We hire out scanning rigs to vineyards and research stations, and repair them in our own workshop. We need a motorized camera rail slider that carries a line-scan camera past a row of vines and aims it.

1. Volume and price: 150 a year, at no more than 6,000 euros each without the camera and its data drive.
2. Travel: at least 2 m, at any set speed from 1 to 100 mm/s, on ground that slopes up to 8 degrees. No mains lead, and no cable trailing along the track.
3. Payload: up to 6 kg, with its centre 70 mm above its mounting face. Today's camera with data drive weighs 4.1 kg. It is 250 mm long, 175 deep and 170 high, and draws 50 W at 14.8 V. Its base has four M5 holes, 88 x 76 mm, centred 12 mm from the middle toward the lens's end. Its top has two M4 holes, 52 mm apart front to back, 5 mm toward that end. All are 9 mm deep.
4. Aim: under remote control at the row, along the track and straight down, turning at up to 90 degrees/s. The camera's slit must stand plumb when the track slopes.
5. Stand: two photo tripods with 3/8-16 threads, each rated 20 kg, with the lens 1.2 to 1.6 m above the ground when it looks at the row. It must also stand on flat ground without them.
6. Transport: no more than 19 kg in all, with tripods, camera and data drive. Taken down, nothing longer than 1.1 m.
7. Power: an hour of scanning on one charge.
8. Safety: one button stops every motion. With flat batteries on a slope the carriage must not run away, and it must be possible to park it.
9. Environment: dry weather, vineyard dust, 0 to 40 °C.
10. Repair: worn running parts are changed with hand tools. The camera comes off, and its battery is changed, without any.

## Design

**What the slope asks of the carriage**

I start with the moving mass, since it sizes the drive, the track and the tripods. Six kilograms of payload need a carriage with drive and gimbal base (2.8 kg), a pan link (1.6 kg), a yoke (1.4 kg) and a cradle (0.9 kg), 12.7 kg together. On 8 degrees that pulls with 12.7 × 9.81 × sin 8° = 17 N, before friction.

A lead screw would hold position best. But at 2.2 m it doesn't fit the car in one piece, and 16 mm of steel that long weighs 3.5 kg out of 19. A toothed belt rolls up, but collects grit between its teeth and has to run true to its pulleys. I take a 3 mm rope, tied at both ends of the track and wound round a driven drum on the carriage. It stands still, a mechanic can replace it with two knots, and the motor and battery ride along, so no wire follows the track.

The drum is 26 mm across, so the rope's centre runs at 14.5 mm. The 12 V gearmotor gives 0.4 N m at 140 rpm. Directly on the drum that is 28 N. But a nearly empty pack gives 9 V, of which the motor's bridge takes about 0.5, and torque and speed fall together to 8.5 / 12. That leaves 20 N, with little for rope drag. A 20:40 spur pair would pull twice as hard, but reach only 75 mm/s there. I take 24:36, which gives 0.4 × 1.5 × 0.95 / 0.0145 = 39 N at 12 V. At 8.5 V it still pulls 39 × 8.5 / 12 = 28 N, and 140 × 8.5 / 12 / 1.5 = 66 rpm makes 100 mm/s.

The rope is tied at 45 N with the carriage at mid travel. At its limit of 1.6 A the motor pulls 39 × 1.6 / 1.1 = 57 N, which splits that into 73.5 and 16.5 N, a ratio of 4.5. With a friction coefficient of only 0.1, two turns hold a ratio of 3.5, which isn't enough; four hold 12. Away from mid travel the split is uneven: a pull away from the nearer cap comes mostly off the short span behind the drum, and 57 N could slacken it. The grip there has to be worked out from the rope's stretch. Ramps in the cage push the turns along the drum so that none climbs over the next. Drum and cage form a cartridge that comes off by a bayonet after a press on a button, because the drum wears.

**A track that fits in a car**

Two hardened shafts of 16 mm would weigh 7.6 kg. I use an aluminium extrusion: a 30 mm round crown with 1.25 mm walls, a keel below it, and a 6 mm bead on the inner side as the wheels' running surface. At 900 lengths a year the die is worth its money. Three sections of 800 mm make 2,400 mm.

Each joint has a turned splice, 200 mm long and 27.2 mm across, inside the crown. The worst case is the track on its own legs, 2,562 mm between feet, with the carriage over a joint: 125 N × 881 × 1,681 / 2,562 = 72 N m, or 36 N m a rail if both carry alike. At the splice's screw hole that is about 27 MPa. The track's own weight adds under a third, and the notch of the hole may triple the sum, to 27 × 1.33 × 3 = 108 MPa. 6061-T6 yields at about 275 MPa.

The tripods stand under cross plates 1,850 mm apart. At the end of travel one of them takes 12.7 × 2,042 / 1,850 + 3.5 = 17.5 kg.

The carriage rides on four acetal wheels with grooves that grip the beads, so it can't lift off. Two axles are eccentric by 0.8 mm and take up play. A thumb screw parks the carriage with a rubber pad on the rail; its 180 N needs a friction coefficient of only 0.1 to hold 17 N.

**Three turns round a heavy camera**

Geared servos would hold the camera without power, but their backlash would show in the scan lines. I use direct drives: 0.75 N m for pan and roll, 0.5 N m for tilt. The price is balance. With 6 kg, an offset of 0.75 / (6 × 9.81) = 12.7 mm uses up the roll motor. So three clamped slides set the payload: the yoke up and down, the cradle along the camera, the camera plate across. The reference payload balances with the yoke 16 mm up and the cradle 3 mm out.

The order is pan, roll, tilt. With tilt at 90 degrees the lens looks along the roll axis, and roll turns the camera about its line of sight. That is how the slit is set plumb on a slope.

Each motor has a hollow 7075 shaft in two 6805 bearings, 23.5 mm apart. Roll is the hardest case: 6.9 kg of cradle and payload hang 219 mm ahead of its face, so its front bearing takes 6.9 × 9.81 × 248 / 23.5 = 714 N, and under 100 N more from the yoke. The static rating is about 2.6 kN.

A one-armed yoke would be strong enough at the tilt motor, but any play in its bearings would grow more than fivefold at the camera. I add an idle bearing in a top arm. Its stem ends in a dovetail shoe, so the camera slides out backward once three thumb screws are slack.

The gimbal stands on a 3/8-16 stud. A hollow dowel 23 mm off centre takes the pan motor's peak of 2.1 N m as 91 N, and passes the control lead.

**Leads and the stop button**

Pan and roll have slip rings. Motor supply and control run as single cores through the shafts and hollow arms, and the camera has a pair of its own. The stop button has two poles. One cuts the supply of the slide's motor bridge. The other drops two relays: one shorts the slide's motor as a brake, the other cuts the gimbal's motors. Without power the first relay also falls back to braking.

**Metal from stock, nylon from powder**

The price aim and 150 a year decide the processes. Moulds for fourteen different covers and small plastic parts, or casting dies for the arms, would have to be paid by very few pieces. Covers, cage and cleats are therefore sintered from PA12. Arms are milled hollow from 6061, and those that carry leads are shut with screwed lids or plates. Round parts are turned, flat lids cut by laser. Motors, bearings, slip rings, batteries and tripods are bought.

**Putting it together**

The rails are joined on a flat table and set on the tripods. The carriage is built with its drive unit and rolled in before the caps close the track. Then the rope is wound and tied. The gimbal is assembled from its base outward, with the leads laid into open arms before the lids go on, and is locked on an adapter that a nut holds down on the stud. The camera and the slide's battery go in last.

**Where it stands against the brief**

- Volume and price: not costed. Stock metal, sintered nylon, one extrusion die and bought drives serve it, but whether it stays under 6,000 euros with its brakes has to be worked out from quotes before release.
- Travel: met, 2,234 mm against 2 m. Nothing trails along the track.
- Speed: met by calculation, 100 mm/s from a nearly empty pack at a pull of 28 N. There is nothing to spare at that pull, but the slope asks for 17 N before friction, and the motor runs faster under less load. That speed is to be tested, as is even running at 1 mm/s.
- Slope: 39 N against 17 N, and 28 N from a nearly empty pack, but the drag of the cage's ramps is unknown, so the pull is to be tested. Near a track end the rope runs aslant and is stretched about 7 mm further, so its tension there is to be tested too.
- Payload: met for fit and, without brakes, for balance at 6 kg: the yoke needs 16 mm of the 18 mm that it can slide up. A brake on the tilt motor hangs below the roll axis and needs more, so the yoke's slots have to be worked out again with its mass.
- Aim: met at the row and along the track, and for a plumb slit at 8 degrees; roll may go to 10 degrees on the tighter side. Missed straight down: the axes reach it, but the camera stands over the pan motor, so its lens then faces the gimbal's own base. A clear view needs the gimbal hung upside down from an outrigger beside the track, high enough to keep the lens 1.2 m up at the row, and its roll stops moved so that roll reaches −90 degrees instead of ending at −47, with more mass and a tipping load to be worked out: does the buyer want that? The controller bars some poses in which the camera's corners would reach the pan arm. With the yoke upright, pan and tilt are parallel, so the gimbal holds a set attitude but can't steady all three turns. Joystick and radio command all four axes; the radio's range along a row is to be tested.
- 90 degrees/s: to be tested. Pan has no balance slide, so on a slope the column and yoke, which stand to one side, use part of its 0.75 N m.
- Stand: met for height, and four folding legs serve on flat ground. The lens is at 1.42 m, between the 1.2 and 1.6 m asked for. A tripod carries about 17.5 kg of its 20 before the brakes are added. They and any outrigger may weigh (20 − 3.5) × 1,850 / 2,042 − 12.7 = 2.2 kg at most, and less on a slope, where the load leans toward the lower tripod. That is to be checked once they are chosen.
- Mass: missed. I count 21.8 kg against 19 kg: tripods 4.1, track 6.9, moving links 5.8, cradle with today's camera 5.0. I know no cheap way to save 2.8 kg and the brakes' mass too: will the buyer pay for a lighter track and gimbal, or carry more?
- Length: met, about 0.99 m against 1.1 m, for an end section with its legs and its two splices left in.
- Power: met for the gimbal and camera at an estimated 4 A, brakes not counted, with 95 Wh / (14.8 V × 4 A) = 1.6 hours. The slide's 0.7 Ah pack feeds its motor for 0.7 / 1.1 = 0.64 hours at full pull. Uphill, 17 N take 1.1 × 17 / 39 = 0.48 A and the boards up to 3.3 × 0.4 / 11.1 = 0.12 A, which over an hour leaves 0.1 A for drag and for holding its brake open. So a larger pack and bay have to be worked out with the brake's current, and an hour at scanning pull is to be tested.
- Safety: the parking screw is met, and the stop button cuts all four drives. The gimbal has no brakes, so how far a badly balanced camera swings on after a stop is to be tested. Without power the shorted motor lets the carriage creep; how fast is to be tested. So the need for one button that stops every motion is missed: the gearmotor and the three gimbal motors need brakes that springs close when power goes. The drive unit's shell and the gimbal's motor housings must grow to take them, and their torque, mass and current have to be worked out.
- Dust and temperature: to be tested. The gimbal relies on narrow gaps and sealed bearings, which the parts list has yet to specify, and its controller case has vents, which must be closed or get a filter.
- Repair: met. Wheels and rope change with hand tools; camera and gimbal battery come off without any. The slide's own battery sits behind two screws, but charges in place by USB-C.

The model that follows doesn't have the brakes, and isn't to be released without them. The view down and the mass wait for the buyer's answer.

design.py (build123d, millimetres) builds the pieces and their assembly, and ends with product, the parts list, where each made piece names the folder of its shop programs. Its other words: bodies: what moves as one, the first standing still; joins: how the copies of a body hold; joints: a tree, each at 0 in the pose drawn; stops: copies that meet at the end of a range; couples: gears, screws, belts and cables; springs: their two ends; cables: drawn only; order: each copy with the way it comes from, and how far; show: about six seconds of the product at work; bends: pressed aside as the other moves; yearly: how many are made in a year; spec: the ratings, loads, sizes and flows of such a product; turn: leaves its place by turning; drives: what moves each axis; tools: tool points with their payload. Part 1 of 4:

FILE: design.py
"""Rope-driven camera slider: a twin-rail track on two tripods, a capstan drive unit and a three-axis gimbal."""
import math
from typing import NamedTuple

from build123d import *


UP, DOWN = (0, 0, 1), (0, 0, -1)
RIGHT, LEFT = (1, 0, 0), (-1, 0, 0)
BACK, FRONT = (0, 1, 0), (0, -1, 0)
SIDES = (-1, 1)
ON = (Align.CENTER, Align.CENTER, Align.MIN)
UNDER = (Align.CENTER, Align.CENTER, Align.MAX)

# Standard parts
UNC = 9.525  # 3/8-16 UNC tripod thread, ISO 1222
PITCH = {2: 0.4, 3: 0.5, 4: 0.7, 5: 0.8, 6: 1, UNC: 1.5875, 12: 1, 25: 1}
CLEARANCE = {2: 2.4, 3: 3.4, 4: 4.5, 5: 5.5, UNC: 10}
COUNTERBORE = {3: 6, 4: 8, 5: 10}
CAP_HEAD = {2: 3.8, 3: 5.5, 4: 7, 5: 8.5}  # ISO 4762
KEY_SIZE = {2: 1.5, 3: 2.5, 4: 3, 5: 4, UNC: 7}
PAN_HEAD = {2.2: (4.2, 1.8), 2.9: (5.5, 2.4)}  # screws for plastics
DRILL_POINT = 140
LEAD_IN = 0.3
PRESS = 0.01  # a bearing's seat is so much smaller than its ring
BEARING_625, BEARING_688, BEARING_6805 = (5, 16, 5), (8, 16, 5), (25, 37, 7)
STOP_PIN = (4, 10)  # ISO 8734
GEAR_KEY, HUB_KEY = (2, 6, 1.2), (3, 10, 1.8)  # DIN 6885 A: width, length, depth in the shaft


class Holes(NamedTuple):
    """Like holes that enter at places and run along way. sink: a countersink's diameter; seat: a counterbore's diameter and depth."""
    kind: str
    d: float
    places: list
    way: tuple
    depth: float
    through: bool = False
    sink: float = 0
    seat: tuple = ()


def clear(m, places, way, depth, sunk=False, seat=0):
    return Holes("drilled", CLEARANCE[m], places, way, depth, True, 2.24 * m * sunk, (COUNTERBORE[m], seat) if seat else ())


def fitted(kind, d, places, way, depth, through=False):
    return Holes(kind, d, places, way, depth, through, d + 2 * LEAD_IN)


def polar(r, angle):
    return r * math.cos(math.radians(angle)), r * math.sin(math.radians(angle))


def circle_of(r, count, z, first=45):
    return [(*polar(r, first + 360 * k / count), z) for k in range(count)]


def level(points, z):
    return [(x, y, z) for x, y in points]


def corners(x, y, middle=0):
    return [(middle + a * x, b * y) for a in SIDES for b in SIDES]


# In outlines and turned profiles a third number rounds the corner by that radius, or chamfers it if negative.

# Track
TRACK_Z = 1000  # ground to the axis of the rails' crowns
GAUGE = 160
SECTION = 800
TRACK = 3 * SECTION
CROWN_D, RAIL_WALL = 30, 1.25
CROWN_BORE = CROWN_D - 2 * RAIL_WALL
KEEL_DEPTH, KEEL_SLANT = 30, 16
KEEL_RIB = (5, 6)  # takes the plate screws
BEAD_D, BEAD_AT = 6, (16.5, -5)  # the wheels run on this bead
PLATE = (174, 100, 6)
PLATE_STEP = 125  # from a section's middle to each of its cross plates
PLATE_SCREW_STEP = 36
PLATE_POCKET, PLATE_POCKET_DEPTH = [(14, 46, 9), (74, 46, 9), (74, 29, 2), (85, 29, 8.5)], 4.5  # half its outline
PLATE_Y = [s * SECTION + a * PLATE_STEP for s in (-1, 0, 1) for a in SIDES]
PLATE_SCREWS = corners(GAUGE / 2, PLATE_SCREW_STEP)
PLATE_HOLES = [Holes("tapped", UNC, [(0, y, 0) for y in (-30, 0, 30)], UP, PLATE[2], True), clear(4, level(PLATE_SCREWS, 0), UP, PLATE[2]),
               Holes("drilled", 5, [(a * 20, 0, 0) for a in SIDES], UP, PLATE[2], True)]
SPLICE_PLAY = 0.3  # the screws draw splices and inserts down on the floor of the crown
SPLICE_D, SPLICE_BORE, SPLICE_L, SPLICE_SCREWS = CROWN_BORE - SPLICE_PLAY, 18, 200, (15, 43)
SPLICE_TRAVEL = SPLICE_L / 2 + 15
SPLICE_PROFILE = [(SPLICE_BORE / 2, -SPLICE_L / 2), (SPLICE_D / 2, -SPLICE_L / 2, -1), (SPLICE_D / 2, SPLICE_L / 2, -1), (SPLICE_BORE / 2, SPLICE_L / 2)]
SPLICE_HOLES = [Holes("tapped", 4, [(0, -SPLICE_D / 2, a * s) for a in SIDES for s in SPLICE_SCREWS], BACK, 5.5, True)]
SPLICE_WELLS = [(0, -KEEL_DEPTH, a * (SECTION / 2 - s)) for a in SIDES for s in SPLICE_SCREWS]
RAIL_HOLES = [Holes("tapped", 4, [(0, -KEEL_DEPTH, a * PLATE_STEP + b * PLATE_SCREW_STEP) for a in SIDES for b in SIDES], BACK, KEEL_RIB[1], True),
              Holes("drilled", COUNTERBORE[4], SPLICE_WELLS, BACK, KEEL_RIB[1] + 1, True), clear(4, SPLICE_WELLS, BACK, 18)]

# End caps and legs
CAP_T, CAP_SEAT, CAP_EDGE = 30, 12, 4
CAP_HALF, CAP_TOP, CAP_BOTTOM = 100, 32, -50
CAP_SIDE = [(23, CAP_BOTTOM, 8), (33, -38, 9), (CAP_HALF, -31, 20), (CAP_HALF, 14, 18), (44, CAP_TOP, 50)]
CAP_CREASE, CAP_SLOPE = 4, 25  # the brow leans back from this height
LEG_RECESS = [(69, 55), (59, 0, 60), (67, -60), (125, -60), (125, 55)]
CLEAT_RECESS = [(-34, CAP_CREASE, 7), (34, CAP_CREASE, 7), (52, 55, 7), (-52, 55, 7)]
CAP_POCKET, CAP_POCKET_Y = (114, 35, 27.5), -15.5
CLEAT_POCKET, CLEAT_POCKET_Y = (72, 25, 9), 16.5
ROPE_D, CLEAT_SPAN, CLEAT_LOOP_Y, CLEAT_WAY = 3, 20, 13, 4.4
CLEAT_SCOOP = [(20, 17, 5), (27, CAP_TOP + 2)]  # half its outline
CLEAT_SCREWS = [(a * 8, 22) for a in SIDES]
INSERT_SCREW_STEP, CAP_SCREW_SEAT = 9, 4.5
CAP_SCREWS = [(a * GAUGE / 2 + b * INSERT_SCREW_STEP, 0) for a in SIDES for b in SIDES]
INDEX_PIN, INDEX_R, INDEX_PROUD, NOTCHES, LEG_PULL = (4, 10), 9, 3, 8, 3.5  # a leg is pulled off this pin, turned, and springs back on it
INDEX_PINS = [(a * GAUGE / 2, -INDEX_R) for a in SIDES]
SHOULDER, SHOULDER_SUNK = (6, 30), 8  # ISO 7379; its end lies so deep in the leg
CAP_FRONT_HOLES = [clear(4, level(CAP_SCREWS, CAP_SEAT), DOWN, CAP_SEAT, seat=CAP_SCREW_SEAT)]
CAP_BACK_HOLES = [clear(3, level(CLEAT_SCREWS, CLEAT_POCKET[2]), UP, CAP_SEAT - CLEAT_POCKET[2]),
                  fitted("reamed", INDEX_PIN[0] - 0.03, level(INDEX_PINS, 0), UP, CAP_SEAT, True),
                  Holes("drilled", SHOULDER[0] + 0.1, [(a * GAUGE / 2, 0, 0) for a in SIDES], UP, CAP_SEAT, True)]
CAP_SOCKET = [Holes("tapped", UNC, [(0, CAP_BOTTOM, CAP_T / 2)], BACK, 9)]  # ISO 1222 socket
BUMPER, BUMPER_AT = (10, 3), (43, 21)
LEG_DROP, LEG_SPLAY = 45, 25
LEG_HUB, LEG_SHANK, LEG_STEM, LEG_L = 16, 76, 132, 140
LEG_SEAT = 10
LEG_HOLES = [Holes("tapped", 5, [(0, 0, -LEG_SEAT)], UP, SHOULDER_SUNK + 11.5, seat=(SHOULDER[0], SHOULDER_SUNK)),
             Holes("flat", INDEX_PIN[0] + 0.1, circle_of(INDEX_R, NOTCHES, -LEG_SEAT), UP, INDEX_PROUD + 0.5)]  # along the pivot
LEG_PROFILE = [(0, -LEG_HUB), (LEG_HUB, -LEG_HUB, 14), (LEG_HUB, 14, 60), (11.5, LEG_SHANK, 1), (7, LEG_SHANK, 0.5), (5.5, LEG_STEM, 1.5),
               (0, LEG_STEM)]
FOOT_PROFILE = [(7.05, LEG_SHANK, -0.8), (10.8, LEG_SHANK, 0.6), (8.5, LEG_L, 8), (0, LEG_L), (0, LEG_STEM + 1), (5.55, LEG_STEM + 1, 1.5)]
LEG_PIVOT = Rot(0, 90 - LEG_SPLAY, 0)  # the pivot's axis as z, in the leg
LEG_RANGE = (-50, 140)
LEG_HEAD = CAP_SEAT + SHOULDER_SUNK - SHOULDER[1]  # where the spring bears on the screw's head
LEG_SPRING = dict(wire=0.8, outer=8.2, active_coils=4, free_length=14, fitted_length=-LEG_HEAD)
INSERT_L, INSERT_BORES, INSERT_STEP = 22, (8.8, 10.1), LEG_HEAD + LEG_PULL  # the wide bore guides the screw's head, its end stops the pulled leg
INSERT_PROFILE = [(INSERT_BORES[0] / 2, -INSERT_L), (SPLICE_D / 2, -INSERT_L, -1), (SPLICE_D / 2, 0, -0.3), (INSERT_BORES[0] / 2, 0)]
INSERT_GUIDE = [fitted("bored", INSERT_BORES[1], [(0, SPLICE_PLAY / 2, -INSERT_L)], UP, INSERT_L + INSERT_STEP)]
INSERT_HOLES = [Holes("tapped", 4, [(a * INSERT_SCREW_STEP, SPLICE_PLAY / 2, 0) for a in SIDES], DOWN, 11),
                Holes("tapped", 4, [(0, -SPLICE_D / 2, -SPLICE_SCREWS[0])], BACK, 9, True)]

# Carriage
CARRIAGE, CARRIAGE_CORNER, CARRIAGE_EDGE, CARRIAGE_Z = (190, 160, 8), 32, 3, 17
CARRIAGE_POCKETS = [((a * 61, 0), (56, 74)) for a in SIDES] + [((0, a * 42), (52, 38)) for a in SIDES]
CARRIAGE_POCKET_DEPTH = 5.5
TRAVEL = TRACK / 2 - CARRIAGE[1] / 2 - BUMPER[1]
WHEEL_D, WHEEL_ROOT, WHEEL_GROOVE, WHEEL_BORE = 39, 34, 3.1, 15.94
WHEEL_SHIM = (5.1, 8, 1)  # between the inner rings; a rib of the wheel, as thick, is caught between the outer ones
WHEEL_W = 2 * BEARING_625[2] + WHEEL_SHIM[2]
WHEEL_X, WHEEL_Y = GAUGE / 2 - BEAD_AT[0] - BEAD_D / 2 - WHEEL_ROOT / 2, 52
WHEEL_SIDE = [(WHEEL_D / 2, WHEEL_W / 2, -0.5), (WHEEL_BORE / 2, WHEEL_W / 2, -0.3), (WHEEL_BORE / 2, WHEEL_SHIM[2] / 2), (6.5, WHEEL_SHIM[2] / 2)]
WHEEL_PROFILE = WHEEL_SIDE + [(r, -z, *edge) for r, z, *edge in reversed(WHEEL_SIDE)]
THROW = 0.8  # the right-hand axles are eccentric and take up 1.6 of play
AXLE_DROP = CARRIAGE_Z - BEAD_AT[1] - WHEEL_W / 2
AXLE_NUT = -AXLE_DROP - WHEEL_W
AXLE_D, AXLE_FLATS, AXLE_FLAT_L, AXLE_PILOT = 14, 12, 6, (9.95, 1.8)
AXLE_PIN = [(0, AXLE_NUT - 7.5), (2.5, AXLE_NUT - 7.5, -0.5), (2.5, -AXLE_DROP), (4, -AXLE_DROP), (4, 2 - AXLE_DROP, 0.5), (AXLE_D / 2, 2 - AXLE_DROP, -0.5)]
AXLE_PROFILE = [*AXLE_PIN, (AXLE_D / 2, 0), (AXLE_PILOT[0] / 2, 0), (AXLE_PILOT[0] / 2, AXLE_PILOT[1], -0.3), (0, AXLE_PILOT[1])]
ECCENTRIC_PROFILE = [*AXLE_PIN, (AXLE_D / 2, AXLE_PILOT[1]), (0, AXLE_PILOT[1])]
AXLE_THREAD = (5, AXLE_NUT + 1.6)  # it runs out under the lower bearing
AXLE_HOLES = [Holes("tapped", 5, [(0, 0, AXLE_PILOT[1])], DOWN, 9.5)]
ECCENTRIC_HOLES = [AXLE_HOLES[0]._replace(places=[(0, THROW, AXLE_PILOT[1])])]
WHEELS = corners(WHEEL_X, WHEEL_Y)
AXLE_SEATS = [(x, y + THROW * (x > 0)) for x, y in WHEELS]
APRON, APRON_WALL, APRON_SCREWS = (118, 154, 37.5), 1.6, [(0, a * 70) for a in SIDES]
BRAKE_AT, BRAKE_D, BRAKE_GAP, BRAKE_SQUEEZE = (GAUGE / 2, 52), 12, 0.5, 1.5
BRAKE_PAD, BRAKE_SOCKET = (8, 8), (8.1, 4.5)  # fully squeezed, the pad presses with 180 N
BRAKE_Z = CROWN_D / 2 + BRAKE_GAP + BRAKE_PAD[1] - BRAKE_SOCKET[1]
BRAKE_TURN = 360 * (BRAKE_GAP + BRAKE_SQUEEZE) / PITCH[BRAKE_D]
BRAKE_L = CARRIAGE_Z + CARRIAGE[2] + BRAKE_GAP + BRAKE_SQUEEZE + 1.5 - BRAKE_Z  # the head stays clear of the plate, so the pad takes all the torque
BRAKE_PROFILE = [(BRAKE_SOCKET[0] / 2, 0), (BRAKE_D / 2, 0, -0.7), (BRAKE_D / 2, BRAKE_L), (10, BRAKE_L, -0.5), (10, BRAKE_L + 5, -0.8), (0, BRAKE_L + 5),
                 (0, BRAKE_SOCKET[1]), (BRAKE_SOCKET[0] / 2, BRAKE_SOCKET[1])]
BRAKE_RELIEF = (10.5, BRAKE_L - 2, BRAKE_L)
DRIVE_PIN_AT = (0, -16)  # keeps the drive unit square to the track
CARRIAGE_TOP_HOLES = [clear(5, level(AXLE_SEATS, CARRIAGE[2]), DOWN, CARRIAGE[2], sunk=True), clear(UNC, [(0, 0, CARRIAGE[2])], DOWN, CARRIAGE[2]),
                      Holes("tapped", BRAKE_D, [(*BRAKE_AT, CARRIAGE[2])], DOWN, CARRIAGE[2], True),
                      fitted("reamed", 3, [(*DRIVE_PIN_AT, CARRIAGE[2])], DOWN, CARRIAGE[2], True),
                      Holes("tapped", 3, level(APRON_SCREWS, CARRIAGE[2]), DOWN, CARRIAGE[2], True)]
CARRIAGE_UNDER_HOLES = [fitted("bored", 10, level(AXLE_SEATS, 0), UP, 2)]

# Drive unit: z from the underside of its base
BARREL_R, SEAM, SHELL_WALL = 55, 29, 2.4
BASE_T, SHELL_TOP, DRIVE_H = 6, 55, 62
BARREL = [(42, BASE_T), (51, 16), (BARREL_R, SEAM), (54.3, 42), (52.5, SHELL_TOP)]
FLOOR_T = 2
BASE_PROFILE = [(0, 0), (44, 0, -0.5), (44, 3, 1), (42, 3, 0.5), (42, BASE_T, -0.5), (9, BASE_T, 0.5), (9, 12, -0.5), (0, 12)]
LID_UNDER, PAD_Z, PAD_D, LID_FLAT = 56.5, 60.5, 84, 46
LID_PROFILE = [(5, LID_UNDER, -0.3), (47.5, LID_UNDER, 0.5), (47.5, 53.5), (49.8, 53.5, -0.4), (49.8, SHELL_TOP), (52.5, SHELL_TOP), (51.8, 59.5, 3),
               (45.5, 61), (44, 61), (44, 61.6), (PAD_D / 2 + 0.3, 61.6), (PAD_D / 2 + 0.3, PAD_Z), (5, PAD_Z)]
DOWEL_AT, DOWEL = (0, 23), (8.4, 10, 10)  # the hollow dowel takes the pan motor's torque and passes the gimbal's lead
PAD_HOLES = [((0, 0), 12), (DOWEL_AT, DOWEL[1] + 0.4)]
STUD_TOP = DRIVE_H + 6.5  # ISO 1222 stud
STUD_PROFILE = [(0, LID_UNDER - 2), (8, LID_UNDER - 2, -0.5), (8, LID_UNDER), (5.02, LID_UNDER), (5.02, PAD_Z - 1), (UNC / 2, PAD_Z - 0.5),
                (UNC / 2, STUD_TOP, -1), (0, STUD_TOP)]
STUD_RELIEF = (7.4, PAD_Z - 0.5, DRIVE_H + 0.5)
POSTS, POST_D = [(30, -20), (29.8, 21.4), (-29.8, 21.4), (-6, -26)], 8
POST_L = LID_UNDER - BASE_T
POST_PROFILE = [(0, 0), (POST_D / 2, 0, -0.5), (POST_D / 2, POST_L, -0.5), (0, POST_L)]
POST_HOLES = [Holes("tapped", 4, [(0, 0, POST_L)], DOWN, 10), Holes("tapped", 4, [(0, 0, 0)], UP, 10)]
LID_HOLES = [clear(4, level(POSTS, PAD_Z), DOWN, PAD_Z - LID_UNDER, sunk=True),
             fitted("reamed", DOWEL[1] - 0.03, [(*DOWEL_AT, PAD_Z)], DOWN, PAD_Z - LID_UNDER, True)]
FLOOR_SCREWS = [(24, 2), (4, -15)]
PORT, PORT_FACE, PORT_BACK, USB_MOUTH = (45, 21), -50, -49, -49.6
JACK_X, JACK_D, USB_X, USB = -9, 4.4, 8, (9.4, 3.8)  # 2.5 mm jack and USB-C
PORT_BOARD = [(-13.5, -48.4, 1), (14, -48.4, 1), (23, -42, 1), (39, -30, 1), (39, -25, 1), (25, -25, 1), (25, -14, 1), (0, -14, 1), (0, -32, 1),
              (-13.5, -32, 1)]
PORT_BOARD_Z, BOARD_T = 25.8, 1.6
PORT_SCREWS, BOARD_HOLE = [(-1.5, -42), (19.5, -38)], 2.4
MAIN_BOARD_R, MAIN_BOARD_FLAT, MAIN_BOARD_Z = 46, 42, 52
MAIN_SCREWS = [polar(42, angle) for angle in (20, 165, 285)]
CAN_HEADER, CAN_PLUG, CAN_MOUTH = (6, 4.25, 2.9), (5, 2, 2.8), -2.6  # JST SH, 4 poles: the header, what stands out of it, and its mouth
BATTERY, BATTERY_Y, BATTERY_CORNER, BATTERY_PLAY, BAY_TOP = (36, 19, 45), 27, 3, 0.3, 26  # it drops out through base, carriage and apron
BATTERY_KEY = 7  # one corner is cut, so that it goes in only one way round
HATCH, HATCH_SEAT, HATCH_SCREWS = (51, 21, 2), 2.2, [(a * 21.3, BATTERY_Y) for a in SIDES]
HATCH_Z = HATCH_SEAT - HATCH[2]
HATCH_HOLES = [clear(3, level(HATCH_SCREWS, 0), UP, HATCH[2], sunk=True)]
CONTACT_PITCH, CONTACT_H = 4, MAIN_BOARD_Z - HATCH_SEAT - BATTERY[2]
BROW = [(-25, LID_FLAT + 0.2), (25, LID_FLAT + 0.2), (16, 55, 6), (-16, 55, 6)]
BROW_Z = (33, 59.5)
DISPLAY, DISPLAY_AT, DISPLAY_WINDOW = (27, 19, 3), (0, 53.6, 45), (23, 13)
JOYSTICK_ANGLE, STOP_ANGLE, SWITCH_R, SWITCH_Z = 126, 54, 51, 42  # the stop button
SWITCH, SWITCH_STROKE = (8, 8, 4), 0.8
AERIAL, AERIAL_ANGLE, AERIAL_Z = (25, 7, 0.3), -46, 38  # inside the nylon shell, away from top plate and motor

# Capstan: z outward along its axis from the unit's middle, x toward the motor, y down
CAPSTAN_Y = -22
MODULE, PINION_TEETH, GEAR_TEETH, STUB_TEETH, BACKLASH = 0.8, 24, 36, 22, 0.06  # the spur pair
MOTOR_X = MODULE * (PINION_TEETH + GEAR_TEETH) / 2
CASE_BACK, CASE_FLOOR, CASE_FACE, COVER_FACE, RING_FACE = 16, 22, 29, 35, 39
CASE_R, CASE_END, GEAR_ROOM, PINION_ROOM = 20, 39, 35.5, 25
CASE_SCREWS, CASE_PINS = corners(9, 15.5, 25), [(25, a * 16) for a in SIDES]
CASE_FEET = [(11.5, SEAM - BASE_T, 19), (29.5, SEAM - BASE_T, 19)]
GEARMOTOR_D, GEARBOX_L, CAN_L, ENCODER_L, MOTOR_SHAFT = 28, 27, 31, 6, (6, 5.5, 12.5)
MOTOR_BOLTS = [polar(11, 45 + 90 * k) for k in range(4)]
MOTOR_SCREWS = [(MOTOR_X + x, y) for x, y in MOTOR_BOLTS]
RING_SCREWS = [polar(17, angle) for angle in (40, 160, 280)]
SPRING_X, SPRING = 23.3, dict(wire=0.4, outer=3.2, active_coils=9, free_length=13, fitted_length=10)
CASE_FACE_HOLES = [Holes("tapped", 3, level(CASE_SCREWS, CASE_FACE), DOWN, 7.5), fitted("reamed", 3, level(CASE_PINS, CASE_FACE), DOWN, 6),
                   clear(3, level(MOTOR_SCREWS, CASE_FLOOR), DOWN, 6, sunk=True)]
CASE_BACK_HOLES = [Holes("drilled", 13.5, [(0, 0, CASE_BACK)], UP, 6, True), Holes("drilled", 8, [(MOTOR_X, 0, CASE_BACK)], UP, 6, True),
                   fitted("bored", 16 - PRESS, [(0, 0, CASE_BACK)], UP, 5), fitted("bored", 16.05, [(MOTOR_X, 0, CASE_BACK)], UP, 2.3)]
CASE_FOOT_HOLES = [Holes("tapped", 3, CASE_FEET, FRONT, 7.5)]
COVER_HOLES = [Holes("drilled", 13.5, [(0, 0, COVER_FACE)], DOWN, 6, True), fitted("bored", 16 - PRESS, [(0, 0, COVER_FACE)], DOWN, 5),
               clear(3, level(CASE_SCREWS, COVER_FACE), DOWN, 6, sunk=True), fitted("reamed", 3.03, level(CASE_PINS, COVER_FACE), DOWN, 6, True),
               Holes("tapped", 2, level(RING_SCREWS, COVER_FACE), DOWN, 6, True), Holes("flat", 3.6, [(SPRING_X, 0, COVER_FACE)], DOWN, 1)]
CASE_BOLTS = [(-z, CAPSTAN_Y + x) for x, y, z in CASE_FEET]
BASE_SOCKET = [Holes("tapped", UNC, [(0, 0, 12)], DOWN, 12, True)]  # ISO 1222 socket
BASE_HOLES = [clear(4, level(POSTS, 0), UP, BASE_T, sunk=True), clear(3, level(CASE_BOLTS, 0), UP, BASE_T, sunk=True),
              Holes("tapped", 3, level(FLOOR_SCREWS, 0), UP, BASE_T, True), Holes("drilled", 3.2, [(*DRIVE_PIN_AT, 0)], UP, BASE_T, True, 3.8),
              Holes("tapped", 3, level(HATCH_SCREWS, HATCH_SEAT), UP, BASE_T - HATCH_SEAT, True)]
GEAR_Z, STUB_Z = (22.5, 28.5), (36, 57)
GEAR_TIP, PINION_TIP, STUB_TIP = (MODULE * (teeth + 2) / 2 for teeth in (GEAR_TEETH, PINION_TEETH, STUB_TEETH))
GEAR_PROFILE = [(4.01, 21.1, -0.3), (6.2, 21.1), (6.2, GEAR_Z[0]), (GEAR_TIP, GEAR_Z[0]), (GEAR_TIP, GEAR_Z[1]), (6.2, GEAR_Z[1]), (6.2, 29.9),
                (4.01, 29.9, -0.3)]
GEAR_KEYWAY = 5
PINION_BORE = (6.04, 5.54)
PINION_PROFILE = [(2.5, GEAR_Z[0] - 0.3), (PINION_TIP, GEAR_Z[0] - 0.3), (PINION_TIP, GEAR_Z[1] + 0.3), (2.5, GEAR_Z[1] + 0.3)]
STUB_PROFILE = [(0, 13.5), (4, 13.5, -0.4), (4, COVER_FACE), (5, COVER_FACE), (5, STUB_Z[0]), (STUB_TIP, STUB_Z[0]), (STUB_TIP, STUB_Z[1], -2.6),
                (0, STUB_Z[1])]
CLIP_GROOVE = (6, CASE_BACK - 0.8, CASE_BACK - 0.05)
GEAR_KEY_Z = sum(GEAR_Z) / 2
NECK_D, NECK_BORE = 24, 20
RING_PROFILE = [(NECK_D / 2 + 0.2, COVER_FACE), (CASE_R, COVER_FACE), (CASE_R, RING_FACE, -0.4), (NECK_D / 2 + 0.2, RING_FACE, -0.3)]
LUGS = [(60, 20), (180, 36), (300, 20)]  # place and arc: the wide one lets the cartridge in only one way round
LUG_W, LUG_PLAY, BAYONET_TURN, LUG_TRACK = 3.2, 0.2, 40, 1.8
MARK_ANGLE, MARK = 200, (0.8, 0.4)  # the marks on cage and shell meet where the cartridge goes in
LATCH_X, LATCH_W, RELEASE = 17, 3, 1.6
RING_HOLES = [clear(2, level(RING_SCREWS, RING_FACE), DOWN, 4, sunk=True)]
CAGE_R, CAGE_BORE, CAGE_BASE, CAGE_ROOF = 19, 33.6, 43, 60.6
CAGE_PROFILE = [(CAGE_BORE / 2, RING_FACE), (CAGE_R, RING_FACE), (CAGE_R, 62.5, 3.5), (7, 64.2, 60), (0, 64.2), (0, CAGE_ROOF), (CAGE_BORE / 2, CAGE_ROOF, 1)]
CAGE_WINDOWS, CAGE_WINDOW, WINDOW_BEVEL, CAGE_PINS, CAGE_PIN = (190, 270, 350), (18, 16), 15, (90, 230, 310), (1.5, 6)
CHANNEL_W = 4.2
CHANNEL_MOUTH = [(6, 0), (6, -CHANNEL_W / 2), (11, -CHANNEL_W / 2, 8), (16, -6.3), (16, 0)]  # at the ends of the track the rope leaves at 31 degrees
DRUM_D, DRUM_RIBS, RIB_MODULE, DRUM_Z = 26, 50, 0.5, (43.3, 60.3)
DRUM_PROFILE = [(8.1, DRUM_Z[0], -1.5), (DRUM_D / 2, DRUM_Z[0], -0.3), (DRUM_D / 2, DRUM_Z[1], -0.3), (8.1, DRUM_Z[1], -0.3)]
ROPE_R, ROPE_Z, ROPE_TURNS = (DRUM_D + ROPE_D) / 2, (45.5, 58), 4
ROPE_LEAD, RAMP_ARC, RAMP_GAP = (ROPE_Z[1] - ROPE_Z[0]) / ROPE_TURNS, 310, 0.4


def pointing_cuts(face, inward, start, end, phase):
    """Lines that run at 45 degrees under a lead-in, one in each gap between the teeth, from radius start to end."""
    return [[(*polar(r, 360 * (k + phase) / STUB_TEETH), face + inward * (abs(r - start) - 0.5)) for r in (start, end)] for k in range(STUB_TEETH)]


STUB_POINTS, DRUM_POINTS = pointing_cuts(STUB_Z[1], -1, 4.7, 10, 0.5), pointing_cuts(DRUM_Z[0], 1, 11.9, 7.5, 0)


# Gimbal motors: z from the housing's front face, which the shaft leaves
class Motor(NamedTuple):
    stator: float
    gap: float
    bore: float
    housing: float


LARGE, SMALL = Motor(70, 51, 40, 82), Motor(60, 43, 33, 72)
HOUSING_L, SHIELD_BACK, DOME_BACK, LINK_GAP = 31, 34, 45, 4
STACK_Z, ROTOR_Z, WINDING, BEARING_Z = (-22.5, -12.5), (-24.5, -10.5), 5, (-9, -32.5)
BEARING_FRONT = [z + BEARING_6805[2] for z in BEARING_Z]
WINDING_ROOM = STACK_Z[1] + WINDING + 1
JOURNAL_R, ABUTMENT_R, LIP_R, BOSS_R = BEARING_6805[0] / 2, 14, 17, 21.5  # what turns bears on the inner rings only, what stands on the outer
WAVE_WASHER = (32, 36.6, 0.5, 1)  # bore, outside, thickness, fitted height: it preloads the pair through the sliding front ring
FRONT_LIP = BEARING_FRONT[0] + WAVE_WASHER[3]
FIXED_SEAT_R, SLIDING_SEAT_R = (BEARING_6805[1] - PRESS) / 2, (BEARING_6805[1] + 0.02) / 2
FLANGE_D, FLANGE_Z, FLANGE_T, FLANGE_BOLTS, SHAFT_END, SHAFT_BORE = 56, 7, 6, corners(8, 22), -38.5, 16
FLANGE_PILOT, FLANGE_BACK = FLANGE_Z - LINK_GAP, FLANGE_Z - FLANGE_T
SHAFT_PROFILE = [(SHAFT_BORE / 2, SHAFT_END, -0.5), (JOURNAL_R - 0.005, SHAFT_END, -0.7), (JOURNAL_R - 0.005, BEARING_FRONT[0]), (ABUTMENT_R, BEARING_FRONT[0]),
                 (ABUTMENT_R, FLANGE_BACK, 1.5), (FLANGE_D / 2 - 0.04, FLANGE_BACK, -0.3), (FLANGE_D / 2 - 0.04, FLANGE_Z, -0.5),
                 (SHAFT_BORE / 2, FLANGE_Z, -0.5)]
SHAFT_RELIEF = (23.6, BEARING_Z[1] - 0.5, BEARING_Z[1] + 1.1)
STOP_R, STOP_GROOVE = 23.5, (5, 3.5)  # a pin in the flange runs in an arc in the housing's face
ROLL_LEVEL, TILT_AHEAD = 90, 90  # the yoke lies level, and the lens looks along the roll axis: pan, roll and tilt are then square to each other
ROLL_RANGE, TILT_RANGE, TILT_SHAFT_TURN = (-47, 137), (-47, 137), -90  # the controller keeps 2 degrees from these stops
RING_SCREW_Z = FLANGE_Z - FLANGE_T / 2
SHAFT_HOLES = [Holes("tapped", 4, level(FLANGE_BOLTS, FLANGE_Z), DOWN, FLANGE_T, True),
               fitted("reamed", STOP_PIN[0] - 0.03, [(-STOP_R, 0, FLANGE_Z)], DOWN, FLANGE_T, True),
               Holes("tapped", 3, [(FLANGE_D / 2, 0, RING_SCREW_Z)], LEFT, (FLANGE_D - SHAFT_BORE) / 2 + 0.5, True)]
SLIP_RING_D, SLIP_RING_Z, COLLAR_D = SHAFT_BORE - 0.1, (-29, FLANGE_Z + 1), 18  # its case turns with the shaft
SPINDLE, SPINDLE_END = (10, 6), -35  # diameter and flats of the slip ring's standing part
HUB_KEY_Z, HUB_KEYWAY = -17, ABUTMENT_R + 0.2  # the keyway runs clean through the hub's two collars
ENCODER_RING = (32, 38, 2.5)
NUT_PROFILE = [(JOURNAL_R, SHAFT_END), (15.97, SHAFT_END, -0.3), (15.97, -36), (17.5, -36), (17.5, -35), (ABUTMENT_R, -35), (ABUTMENT_R, BEARING_Z[1]),
               (JOURNAL_R, BEARING_Z[1])]
NUT_HOLES = [Holes("drilled", 1.6, circle_of(14.2, 2, SHAFT_END, 90), UP, 1.5)]  # for a pin spanner
DRIVER, DRIVER_Z = (40, 56), -37
DRIVER_R = sum(DRIVER) / 4
DRIVER_BOLTS = [(0, a * DRIVER_R) for a in SIDES]
BUS_SOCKET, BUS_OUT_ANGLE, BRANCH_ANGLE, FORK_FOOT = (8, 12, 5), 225, 45, 2
SOCKET_Z = DRIVER_Z - BUS_SOCKET[2] / 2
PHASE_HOLE_X, GROOVE_W, GROOVE_DEPTH, PLUG_WAY = -27.3, 9, 8.5, 16  # a closed way is wide enough for a plug


def housing_bolts(motor, z):
    return circle_of((motor.stator + motor.housing) / 4, 4, z)


def dome_bolts(motor, z):
    return [(*polar((motor.stator + motor.housing) / 4, a * 110), z) for a in SIDES]


def housing_holes(motor, domed=True):
    return [Holes("tapped", 3, housing_bolts(motor, -HOUSING_L) + dome_bolts(motor, -HOUSING_L) * domed, UP, 10)]


def motor_seats(motor):
    """From the back: the stator's seat, the room of the rotor, the shaft's hole and the front bearing's seat."""
    return [fitted("bored", motor.stator + 0.05, [(0, 0, -HOUSING_L)], UP, HOUSING_L + STACK_Z[1]),
            Holes("milled", motor.stator - 2, [(0, 0, STACK_Z[1])], UP, BEARING_Z[0] - STACK_Z[1]),
            Holes("milled", 2 * LIP_R, [(0, 0, BEARING_Z[0])], UP, -BEARING_Z[0], True),
            fitted("bored", 2 * SLIDING_SEAT_R, [(0, 0, BEARING_Z[0])], UP, FRONT_LIP - BEARING_Z[0])]


def winding_room(motor):
    """The ring round the front bearing's boss: its diameters, and its ends."""
    return 2 * BOSS_R, motor.stator - 2, BEARING_Z[0], WINDING_ROOM


def hub_profile(motor):
    r, bore, collar = motor.bore / 2 - 0.02, JOURNAL_R + 0.02, BEARING_Z[0] - 0.5
    return [(bore, BEARING_FRONT[1], -0.3), (ABUTMENT_R, BEARING_FRONT[1]), (ABUTMENT_R, ROTOR_Z[0]), (r, ROTOR_Z[0], -0.4), (r, ROTOR_Z[1]),
            (r + 1.5, ROTOR_Z[1]), (r + 1.5, collar), (ABUTMENT_R, collar), (ABUTMENT_R, BEARING_Z[0]), (bore, BEARING_Z[0], -0.3)]


def shield_profile(motor):
    r, spigot = motor.stator / 2, 2.5 - HOUSING_L
    return [(LIP_R, -SHIELD_BACK), (motor.housing / 2, -SHIELD_BACK, -0.3), (motor.housing / 2, -HOUSING_L, -0.3), (r, -HOUSING_L), (r, spigot, -0.4),
            (BOSS_R, spigot, 0.5), (BOSS_R, BEARING_FRONT[1], -0.3), (FIXED_SEAT_R, BEARING_FRONT[1], -0.3), (FIXED_SEAT_R, BEARING_Z[1]), (LIP_R, BEARING_Z[1])]


def shield_holes(motor):
    return [clear(3, housing_bolts(motor, -SHIELD_BACK) + dome_bolts(motor, -SHIELD_BACK), UP, SHIELD_BACK - HOUSING_L),
            Holes("tapped", 2, level(DRIVER_BOLTS, -SHIELD_BACK), UP, 5.5, True), Holes("drilled", GROOVE_W, [(PHASE_HOLE_X, 0, -SHIELD_BACK)], UP, 5.5, True)]


# Gimbal links: heights from the rails' crowns; x along the camera
PAN_ANGLE = -32
DRIVE_Z = CARRIAGE_Z + CARRIAGE[2]
PAN_Z, ROLL_Z, TILT_Z, CAMERA_Z = 166, 370, 246, 385
ROLL_X, TILT_X = -195, 24
COVER_SEAT, COVER_T, WEB, BAY_CORNER = 2.7, 1, 7, 5.5
CLOSING_T, CLOSING_GAP = 2, 0.2  # the plates that close pan arm and column into boxes
ADAPTER_Z = DRIVE_Z + DRIVE_H - PAN_Z
ADAPTER_FLOOR, MOUNT_Z, SPIGOT = ADAPTER_Z + 6, ADAPTER_Z + 17, (50, 10)  # floor and spigot
SPIGOT_TOP = MOUNT_Z + SPIGOT[1]
SLEEVE_D, NUT_FLATS = 15, 19  # the nut reaches down through the floor and takes all the stud's thread
STUD_NUT_PROFILE = [(UNC / 2, ADAPTER_Z + 0.5), (SLEEVE_D / 2, ADAPTER_Z + 0.5, -0.3), (SLEEVE_D / 2, ADAPTER_FLOOR), (10.7, ADAPTER_FLOOR, -0.3),
                    (10.7, ADAPTER_FLOOR + 6, -1), (UNC / 2, ADAPTER_FLOOR + 6)]
ADAPTER_PROFILE = [(SLEEVE_D / 2 + 0.05, ADAPTER_Z), (28, ADAPTER_Z, -1), (28, MOUNT_Z, -0.3), (SPIGOT[0] / 2 - 0.03, MOUNT_Z),
                   (SPIGOT[0] / 2 - 0.03, SPIGOT_TOP, -0.8), (20, SPIGOT_TOP, -0.5), (20, ADAPTER_FLOOR, 1), (SLEEVE_D / 2 + 0.05, ADAPTER_FLOOR, -0.3)]
ADAPTER_SLOT = 13  # its height: the dowel stands in it, and the lead leaves by it
LOCK_ANGLES, LOCK_Z, LOCK_SCREW, DIMPLE = (70, 170), MOUNT_Z + SPIGOT[1] / 2, (6, 16), 5  # two cone points hold the gimbal on the adapter
ADAPTER_HOLES = [Holes("drilled", 2, [(*polar(SPIGOT[0] / 2, angle), LOCK_Z)], (*polar(-1, angle), 0), 5.5, True, DIMPLE) for angle in LOCK_ANGLES]
MOUNT_PROFILE = [(SPIGOT[0] / 2, MOUNT_Z, -0.5), (LARGE.housing / 2, MOUNT_Z, 2), (LARGE.housing / 2, -SHIELD_BACK, -0.3), (35, -SHIELD_BACK, -0.3),
                 (35, SPIGOT_TOP, 1), (SPIGOT[0] / 2, SPIGOT_TOP, -0.3)]
MOUNT_HOLES = [clear(3, housing_bolts(LARGE, -SHIELD_BACK), DOWN, -SHIELD_BACK - MOUNT_Z),
               *[Holes("tapped", LOCK_SCREW[0], [(*polar(LARGE.housing / 2, angle), LOCK_Z)], (*polar(-1, angle), 0), 16.5, True) for angle in LOCK_ANGLES]]
MOUNT_NOTCH = 10  # the leads are laid into it
PAN_HOUSING_PROFILE = [(LARGE.stator / 2 + 0.025, -HOUSING_L, -0.3), (LARGE.housing / 2, -HOUSING_L, -0.3), (LARGE.housing / 2, 0, -0.5), (LIP_R, 0),
                       (LIP_R, FRONT_LIP), (SLIDING_SEAT_R, FRONT_LIP), (SLIDING_SEAT_R, BEARING_Z[0], -0.3),
                       (LARGE.stator / 2 - 1, BEARING_Z[0]), (LARGE.stator / 2 - 1, STACK_Z[1]), (LARGE.stator / 2 + 0.025, STACK_Z[1])]
SHROUD, SHROUD_CORNER, SHROUD_Z, SHROUD_WALL = 120, 13, (-45, 3), 2
SHROUD_SCREWS = circle_of(37.7, 4, 0, 0)
PAN_HOUSING_HOLES = [*housing_holes(LARGE, domed=False), Holes("tapped", 3, SHROUD_SCREWS, DOWN, 8)]
TRAY_SCREWS, TRAY_INSERT = corners(52, 52), (3, 4, 6)  # heat-set brass; the tray is let down to reach fuses and plugs
PACK, PACK_CORNER, PACK_PLAY, HOOD_L = (96, 47, 46), 3, 0.3, 22  # it is pushed under the hood onto its plug, and the strap holds it
HOOD_W = PACK[0] + 2 * (PACK_PLAY + SHROUD_WALL)
POWER_BOARD_Z, POWER_BOARD_FROM, POWER_SCREWS = -40.5, 10, [(39.5, 53), (38, 27), (-39.5, 53), (-52.5, 14)]
PACK_PLUG, PACK_NOSE, PACK_PLUG_X = (15.6, 18.5, 8.4), (13.4, 7, 6.2), -26  # XT60
PACK_PLUG_Z = POWER_BOARD_Z + BOARD_T + PACK_PLUG[2] / 2
POWER_PLUGS = {"bus": (46, 36), "camera": (49.5, 25), "switch": (-49, 24), "link": (49.5, 15.5)}  # the link's hangs under the board
POWER_PINS = {name: (hole, [(x + a * pitch / 2, y) for a in SIDES]) for name, hole, pitch, (x, y) in (
    ("pack", 2.7, 7.2, (PACK_PLUG_X, SHROUD / 2 - 16.4)), ("bus", 1.8, 4.6, POWER_PLUGS["bus"]), ("camera", 1.8, 5, POWER_PLUGS["camera"]),
    ("switch", 1.7, 3.96, POWER_PLUGS["switch"]))}
FEED_PLUG_H, LINK_PLUG = 17, (12.4, 5.8, 9.8)
ROCKER_AT = (SHROUD / 2, -30, -36)
STRAP_W, STRAP_T, STRAP_Z = 16, 1.2, -20
STRAP_TAIL = [(0, 0, 0), (16, 0, -15), (33, -8, -40), (50, -30, -62), (64, -68, -74), (76, -115, -79), (88, -195, -83)]  # out, up, heading

PAN_ARM_T, PAN_ARM_W, PAN_HUB_D, REBATE = 16, 48, 84, 1
COLUMN_EDGE, BARREL_EDGE, BAR_EDGE, CRADLE_EDGE = 2, 3, 0.8, 3
PAN_ARM_END = ROLL_X - SHIELD_BACK
PAN_BAYS = (-184, -44, 40, 5, 13.5)  # from, to, width, count, depth
PAN_SEAT = [(ROLL_X + 1.5, 21.5), (-34.5, 21.5), (-34.5, 13), (23, 13)]  # half its outline
PAN_SEAT_Z, PAN_GROOVE_Z = PAN_ARM_T - CLOSING_T, 6
COLUMN_SCREWS = corners(8, 16, ROLL_X - HOUSING_L / 2)
COLUMN_L = ROLL_Z - (PAN_Z + LINK_GAP + PAN_ARM_T - REBATE)
COLUMN_BAYS, COLUMN_SEAT = (52, COLUMN_L - 21, 42, 4, HOUSING_L - 2.5), (42.5, COLUMN_L - 11.5, 45)
CASE_FROM, CASE_DEPTH, CONTROLLER = 66, 23, (44, 34, 1.6)  # the controller
COUPLING, COUPLING_AT = (21, 10.2, 5.2), (109, -7)  # XT30 pair in the camera's supply
LOOP_Z, LOOP_NOTCH = (-47, -39.2), 3.6  # the controller's cable leaves the case and enters the dome at these heights
BAR_T, BAR_W, BAR_HUB = 26, 30, (64, 84)
TOP_ARM_Z, TOP_ARM_T, TOP_HEAD = 499, 15, (58, 38)
TILT_STEP = 7  # the lower arm lies this far under its motor's face
YOKE_REACH = TILT_X - ROLL_X - LINK_GAP
# Three clamped slides balance the payload: the yoke up on its flange, the cradle along the camera, the camera plate across; drawn clamped
YOKE_SLIDE, CRADLE_SLIDE, SLED_SLIDE = (-3, 18), (-5, 36), 18
BAR_ENDS = (ROLL_Z - TOP_ARM_Z - REBATE, ROLL_Z - TILT_Z + TILT_STEP + REBATE)
BAR_BAYS = [(BAR_ENDS[0] + 16, -34, 24, 1, 23), (49, BAR_ENDS[1] - 16, 24, 2, 23)]
BAR_SEAT, BAR_GROOVE = (BAR_ENDS[0] + 4, BAR_ENDS[1] - 2, 25), 18
BAR_WING, BAR_WING_Y = (52, 10, 22), 35
BAR_SCREWS = corners(6, 9.5, 12)  # from the bar's back
FLANGE_GRIP = 13  # where the heads of the flange screws bear in a link
TILT_BAYS = (40, 182, 24, 3, HOUSING_L - TILT_STEP - 3)
TOP_BAYS = (-182, -22, 24, 3, 12)
OUTLET, OUTLET_X, OUTLET_Z = (27, 24, 19), 160, -41


def webs(bays):
    """Where the cross webs stand between the bays of an arm."""
    start, end, width, count, depth = bays
    return [start - WEB / 2 + (end - start + WEB) * k / count for k in range(1, count)]


def walls(bays):
    """The webs, and the two ends."""
    return [bays[0] - WEB / 2, *webs(bays), bays[1] + WEB / 2]


def flange_holes(top, grip):
    return clear(4, level(FLANGE_BOLTS, top), DOWN, top, seat=top - grip)


def closing_holes(screws):
    return [clear(3, level(screws, CLOSING_T), DOWN, CLOSING_T, sunk=True)]

PAN_COVER_SCREWS = [(x, a * 16.5) for x in walls(PAN_BAYS) for a in SIDES] + [(17, 0)]
PAN_CABLE_X = ROLL_X - 26.5
PAN_ARM_UNDER_HOLES = [fitted("bored", FLANGE_D, [(0, 0, 0)], UP, FLANGE_PILOT), clear(4, level(COLUMN_SCREWS, 0), UP, PAN_ARM_T, seat=7)]
PAN_ARM_TOP_HOLES = [flange_holes(PAN_ARM_T, FLANGE_GRIP), Holes("tapped", 3, level(PAN_COVER_SCREWS, PAN_SEAT_Z), DOWN, 7),
                     Holes("milled", COLLAR_D + 1, [(0, 0, PAN_SEAT_Z)], DOWN, PAN_SEAT_Z, True)]
COLUMN_PLATE_SCREWS = [(x, a * 17.5) for x in walls(COLUMN_BAYS) for a in SIDES]
COLUMN_COVER_SCREWS = [(x, a * 10.5) for x in walls(COLUMN_BAYS)[1::3] for a in SIDES]
CONTROLLER_X = (COLUMN_COVER_SCREWS[0][0] + COLUMN_COVER_SCREWS[-1][0]) / 2
CONTROLLER_SCREWS = [(CONTROLLER_X + a * 18, -a * 13) for a in SIDES]
ACCESSORY_HOLES = [(CONTROLLER_X + k * 45, -PAN_ARM_W / 2, -HOUSING_L / 2) for k in (-1, 0, 1)]
COLUMN_BACK_HOLES = [*motor_seats(LARGE), *housing_holes(LARGE),
                     Holes("tapped", 3, level(COLUMN_PLATE_SCREWS + COLUMN_COVER_SCREWS, CLOSING_T - HOUSING_L), UP, 7)]
COLUMN_SIDE_HOLES = [Holes("tapped", 4, [(COLUMN_L, y, x - ROLL_X) for x, y in COLUMN_SCREWS], LEFT, 10), Holes("tapped", 3, ACCESSORY_HOLES, BACK, 7)]
BAR_COVER_SCREWS = [(BAR_ENDS[0] + 12, 0), (-21, 0), (webs(BAR_BAYS[1])[0], 8.5)]
BAR_FRONT_HOLES = [Holes("tapped", 3, level(BAR_COVER_SCREWS, BAR_T - COVER_SEAT), DOWN, 8.5)]
BAR_END_HOLES = [Holes("tapped", 4, [(end, y, z) for z, y in BAR_SCREWS], way, 10.5) for end, way in zip(BAR_ENDS, (RIGHT, LEFT))]
TILT_ARM_SCREWS, TILT_SCREW_SEAT = [(YOKE_REACH - z, y) for z, y in BAR_SCREWS], 12
TILT_COVER_SCREWS = [(x, a * 8.5) for x, a in zip(webs(TILT_BAYS), SIDES)]
TILT_CABLE_X = YOKE_REACH - 16
TILT_ARM_HOLES = [*motor_seats(SMALL), *housing_holes(SMALL), Holes("tapped", 3, level(TILT_COVER_SCREWS, -HOUSING_L), UP, 9),
                  clear(4, level(TILT_ARM_SCREWS, -HOUSING_L), UP, HOUSING_L - TILT_STEP, seat=TILT_SCREW_SEAT)]
TOP_ARM_SCREWS = [(z - YOKE_REACH, y) for z, y in BAR_SCREWS]
TOP_ARM_HOLES = [Holes("drilled", 13.5, [(0, 0, TOP_ARM_T)], DOWN, TOP_ARM_T, True), fitted("bored", 16 - PRESS, [(0, 0, TOP_ARM_T)], DOWN, 5),
                 clear(4, level(TOP_ARM_SCREWS, TOP_ARM_T), DOWN, TOP_ARM_T, seat=6)]

# Cradle and payload
CAMERA, CAMERA_CORNER, CAMERA_PLATE_T = (250, 175, 170), 13, 4
CAMERA_TOP, CAMERA_BOTTOM = CAMERA_Z + CAMERA[2] / 2, CAMERA_Z - CAMERA[2] / 2
SLED_DOVETAIL, RISER_DOVETAIL, SHOE_DOVETAIL, DOVETAIL_ANGLE, DOVETAIL_PLAY = (116, 9), (34, 8), (18, 7), 60, 0.15  # width and depth
TOP_RAIL, TOP_RAIL_X, PLINTH, TOP_RAIL_SCREWS = (53, 64, 3), -13.5, (20, 40, 8), [(-29, a * 26) for a in SIDES]
SHOE_R, SHOE_ROOF = 15, PLINTH[2] + SHOE_DOVETAIL[1]
PIVOT_FLOAT = 1  # each way: the stem slides in its bearing and follows the camera's height
PIVOT_H = TOP_ARM_Z + TOP_ARM_T - CAMERA_TOP + PIVOT_FLOAT
PIVOT_SHOULDER = PIVOT_H - BEARING_688[2] - 2 * PIVOT_FLOAT
PIVOT_PROFILE = [(0, PLINTH[2]), (SHOE_R, PLINTH[2], -0.5), (SHOE_R, 21, 2), (8, 21, 1), (8, 25, -1), (5, 25, 0.5), (5, PIVOT_SHOULDER, -0.3),
                 (3.99, PIVOT_SHOULDER), (3.99, PIVOT_H, -0.3), (0, PIVOT_H)]
PIVOT_SOCKET = [Holes("tapped", 5, [(0, 0, PIVOT_H)], DOWN, 11.5)]
PIVOT_HOLES = [Holes("tapped", 4, [(-SHOE_R, 0, SHOE_ROOF - SHOE_DOVETAIL[1] / 2)], RIGHT, 10, True)]
CRADLE_Z, CRADLE, CRADLE_X = 272, (156, 60, 20), -36
CRADLE_FLOOR = CRADLE[2] - SLED_DOVETAIL[1]
RISER_R, RISER_H, RISER_GRIP = 30, CRADLE_Z - TILT_Z - LINK_GAP, 9.5
RISER_FLOOR = RISER_H - RISER_DOVETAIL[1]
RISER_PROFILE = [(SHAFT_BORE / 2, FLANGE_PILOT, -0.5), (FLANGE_D / 2, FLANGE_PILOT), (FLANGE_D / 2, 0, -0.3), (RISER_R, 0, -0.5), (RISER_R, RISER_H, -1),
                 (SHAFT_BORE / 2, RISER_H)]
RISER_HOLES = [flange_holes(RISER_FLOOR, RISER_GRIP)]
RISER_SIDE_HOLES = [Holes("tapped", 5, [(RISER_R, 0, RISER_H - RISER_DOVETAIL[1] / 2)], LEFT, 19.5, True)]
SENSOR_POCKET, SENSOR_Z = (24, 24, 3.5), RISER_FLOOR - 4
CRADLE_RIB = (-RISER_R - CRADLE_SLIDE[1], RISER_R - CRADLE_SLIDE[0])
CRADLE_POCKET, CRADLE_POCKET_STEP = (44, 44, 8), 28
SLED_L, SLED_T = 96, CAMERA_BOTTOM - CRADLE_Z - CRADLE_FLOOR
SLED_WINDOWS = [(92, 52), (68, 80)]
SLED_FLANK = (1, 10)
SLED_STOP, SLED_STOP_H = (CRADLE_X, SLED_WINDOWS[1][1] / 2 - SLED_SLIDE - STOP_PIN[0] / 2), 3  # it catches a loose camera that looks down
SLED_GATE_H = SLED_STOP_H + 0.5
CRADLE_HOLES = [fitted("reamed", STOP_PIN[0] - 0.03, [(*SLED_STOP, CRADLE_FLOOR)], DOWN, STOP_PIN[1] - SLED_STOP_H)]
CRADLE_END_HOLES = [Holes("tapped", 5, [(CRADLE_X + a * CRADLE[0] / 2, 0, CRADLE_FLOOR + SLED_DOVETAIL[1] / 2)], (-a, 0, 0), 24.5, True) for a in SIDES]
SLED_SCREWS = corners(44, 38)
SLED_HOLES = [clear(5, level(SLED_SCREWS, 0), UP, SLED_T, seat=9)]
LENS_AT, LENS_D, FINDER_AT, FINDER_D = (-44, 32), 60, (-93, -25), 14
FACE_SCREWS = [(x, a * 77) for x in (-100, -33, 33, 100) for a in SIDES] + [(a * 117, z) for a in SIDES for z in (-63, 0, 63)]
LENS_SCREWS = [(x, LENS_AT[1] + z) for x, z in corners(29, 29, LENS_AT[0])] + [(FINDER_AT[0], FINDER_AT[1] + a * 20) for a in SIDES]
PANEL = (154, 117, 3)
BUTTON_AT, DUST_CAP_AT, DATA_PLUG_AT, POWER_PLUG_AT = (0, 25), (8, -25), (45, 31), (50, -21)
DISK, DISK_AT, DISK_CAP = (135, 86, 19), (112, -10), 18  # stuck on with mounting tape

# Tripods: z from the top of the head; their sections and locks are drawn fast
TRIPOD_Z = TRACK_Z - KEEL_DEPTH - PLATE[2]
HEAD_H, HINGE, SPREAD = 134, (36, -168), 25
TRIPOD_TURN, FIRST_SECTION, TRIPOD_COLUMN = (64, 74), (540, 440), 514
TRIPOD_FOOT, HEAD_TURN = 14, (180, 0)
TRIPOD_LEG = (TRIPOD_Z + HINGE[1] - TRIPOD_FOOT) / math.cos(math.radians(SPREAD))


# Sketches and features that many pieces share

def figure(points):
    with BuildSketch() as sketch:
        Polygon(*[p[:2] for p in points], align=None)
        for x, y, edge in (p for p in points if len(p) == 3):
            corner = sketch.vertices().sort_by_distance((x, y, 0))[0]
            if edge > 0:
                fillet(corner, edge)
            else:
                chamfer(corner, -edge)
    return sketch.sketch


def mirrored(points):
    return [(-p[0], *p[1:]) for p in reversed(points)]


def panel(length, width, corner, at=(0, 0)):
    with BuildSketch() as sketch:
        with Locations(at):
            if corner:
                RectangleRounded(length, width, corner)
            else:
                Rectangle(length, width)
    return sketch.sketch


def strip(start, end, width, corner=0):
    return panel(end - start, width, corner, ((start + end) / 2, 0))


def slot(start, end, width):
    with BuildSketch() as sketch:
        with Locations(((start + end) / 2, 0)):
            SlotOverall(end - start, width)
    return sketch.sketch


def discs(d, places=((0, 0),)):
    with BuildSketch() as sketch:
        with Locations(*[p[:2] for p in places]):
            Circle(d / 2)
    return sketch.sketch


def pad(sketch, start, end, plane=Plane.XY, mode=Mode.ADD):
    extrude(plane.offset(start) * sketch, end - start, dir=plane.z_dir, mode=mode)


def pocket(sketch, start, end, plane=Plane.XY):
    pad(sketch, start, end, plane, Mode.SUBTRACT)


def turn(profile, mode=Mode.ADD):
    revolve(Plane.XZ * figure(profile), Axis.Z, mode=mode)


def moat(inner, outer, start, end):
    turn([(inner / 2, start), (outer / 2, start), (outer / 2, end), (inner / 2, end)], Mode.SUBTRACT)


def groove(d, start, end):
    moat(d, d + 3, start, end)


def drill(sets):
    for holes in sets:
        core, reach = holes.d, holes.depth
        if holes.kind == "tapped":
            core, reach = holes.d - PITCH[holes.d], holes.depth + 2 * PITCH[holes.d]
        if holes.kind == "reamed":
            core, reach = round(holes.d - 0.2, 1), holes.depth + 0.7
        with Locations(*[Plane(place, z_dir=holes.way) for place in holes.places]):
            Cylinder(holes.d / 2, holes.depth, align=ON, mode=Mode.SUBTRACT)
            if holes.seat:
                Cylinder(holes.seat[0] / 2, holes.seat[1], align=ON, mode=Mode.SUBTRACT)
            if holes.sink:
                Cone(holes.sink / 2, holes.d / 2 - 0.1, (holes.sink - holes.d) / 2 + 0.1, align=ON, mode=Mode.SUBTRACT)
            if not holes.through and holes.kind in ("drilled", "tapped", "reamed"):
                Cylinder(core / 2, reach, align=ON, mode=Mode.SUBTRACT)
                with Locations((0, 0, reach)):
                    Cone(core / 2, 0, core / 2 / math.tan(math.radians(DRILL_POINT / 2)), align=ON, mode=Mode.SUBTRACT)


def rim(part, end):
    """The outer edges of the lowest (0) or highest (-1) face."""
    return part.faces().filter_by(Plane.XY).sort_by(Axis.Z)[end].outer_wire().edges()


def gear_outline(module, teeth, backlash=BACKLASH):
    """Involute teeth of 20 degrees, one of them on +x."""
    pitch, pressure = module * teeth / 2, math.radians(20)
    base, root, tip = pitch * math.cos(pressure), pitch - 1.25 * module, pitch + 1.05 * module

    def half(r):
        angle = math.acos(min(base / r, 1))
        return math.degrees((math.pi * module / 2 - backlash) / (2 * pitch) + math.tan(pressure) - pressure - math.tan(angle) + angle)

    with BuildSketch() as sketch:
        with BuildLine():
            for k in range(teeth):
                at, flank = 360 * k / teeth, (max(base, root), pitch, tip)
                for a in SIDES:
                    ThreePointArc(*[polar(r, at + a * half(r)) for r in flank])
                    if base > root:
                        Line(polar(root, at + a * half(root)), polar(base, at + a * half(base)))
                Line(polar(tip, at - half(tip)), polar(tip, at + half(tip)))
                Line(polar(root, at + half(root)), polar(root, at + 360 / teeth - half(root)))
        make_face()
    return sketch.sketch


def coil(spring):
    with BuildPart() as tube:
        pad(discs(spring["outer"]), 0, spring["fitted_length"])
        pocket(discs(spring["outer"] - 2 * spring["wire"]), 0, spring["fitted_length"])
    return tube.part


def key_seat(key, shaft_d, z):
    width, length, depth = key
    pocket(slot(z - length / 2, z + length / 2, width), shaft_d / 2 - depth, shaft_d / 2, Plane((0, 0, 0), UP, RIGHT))
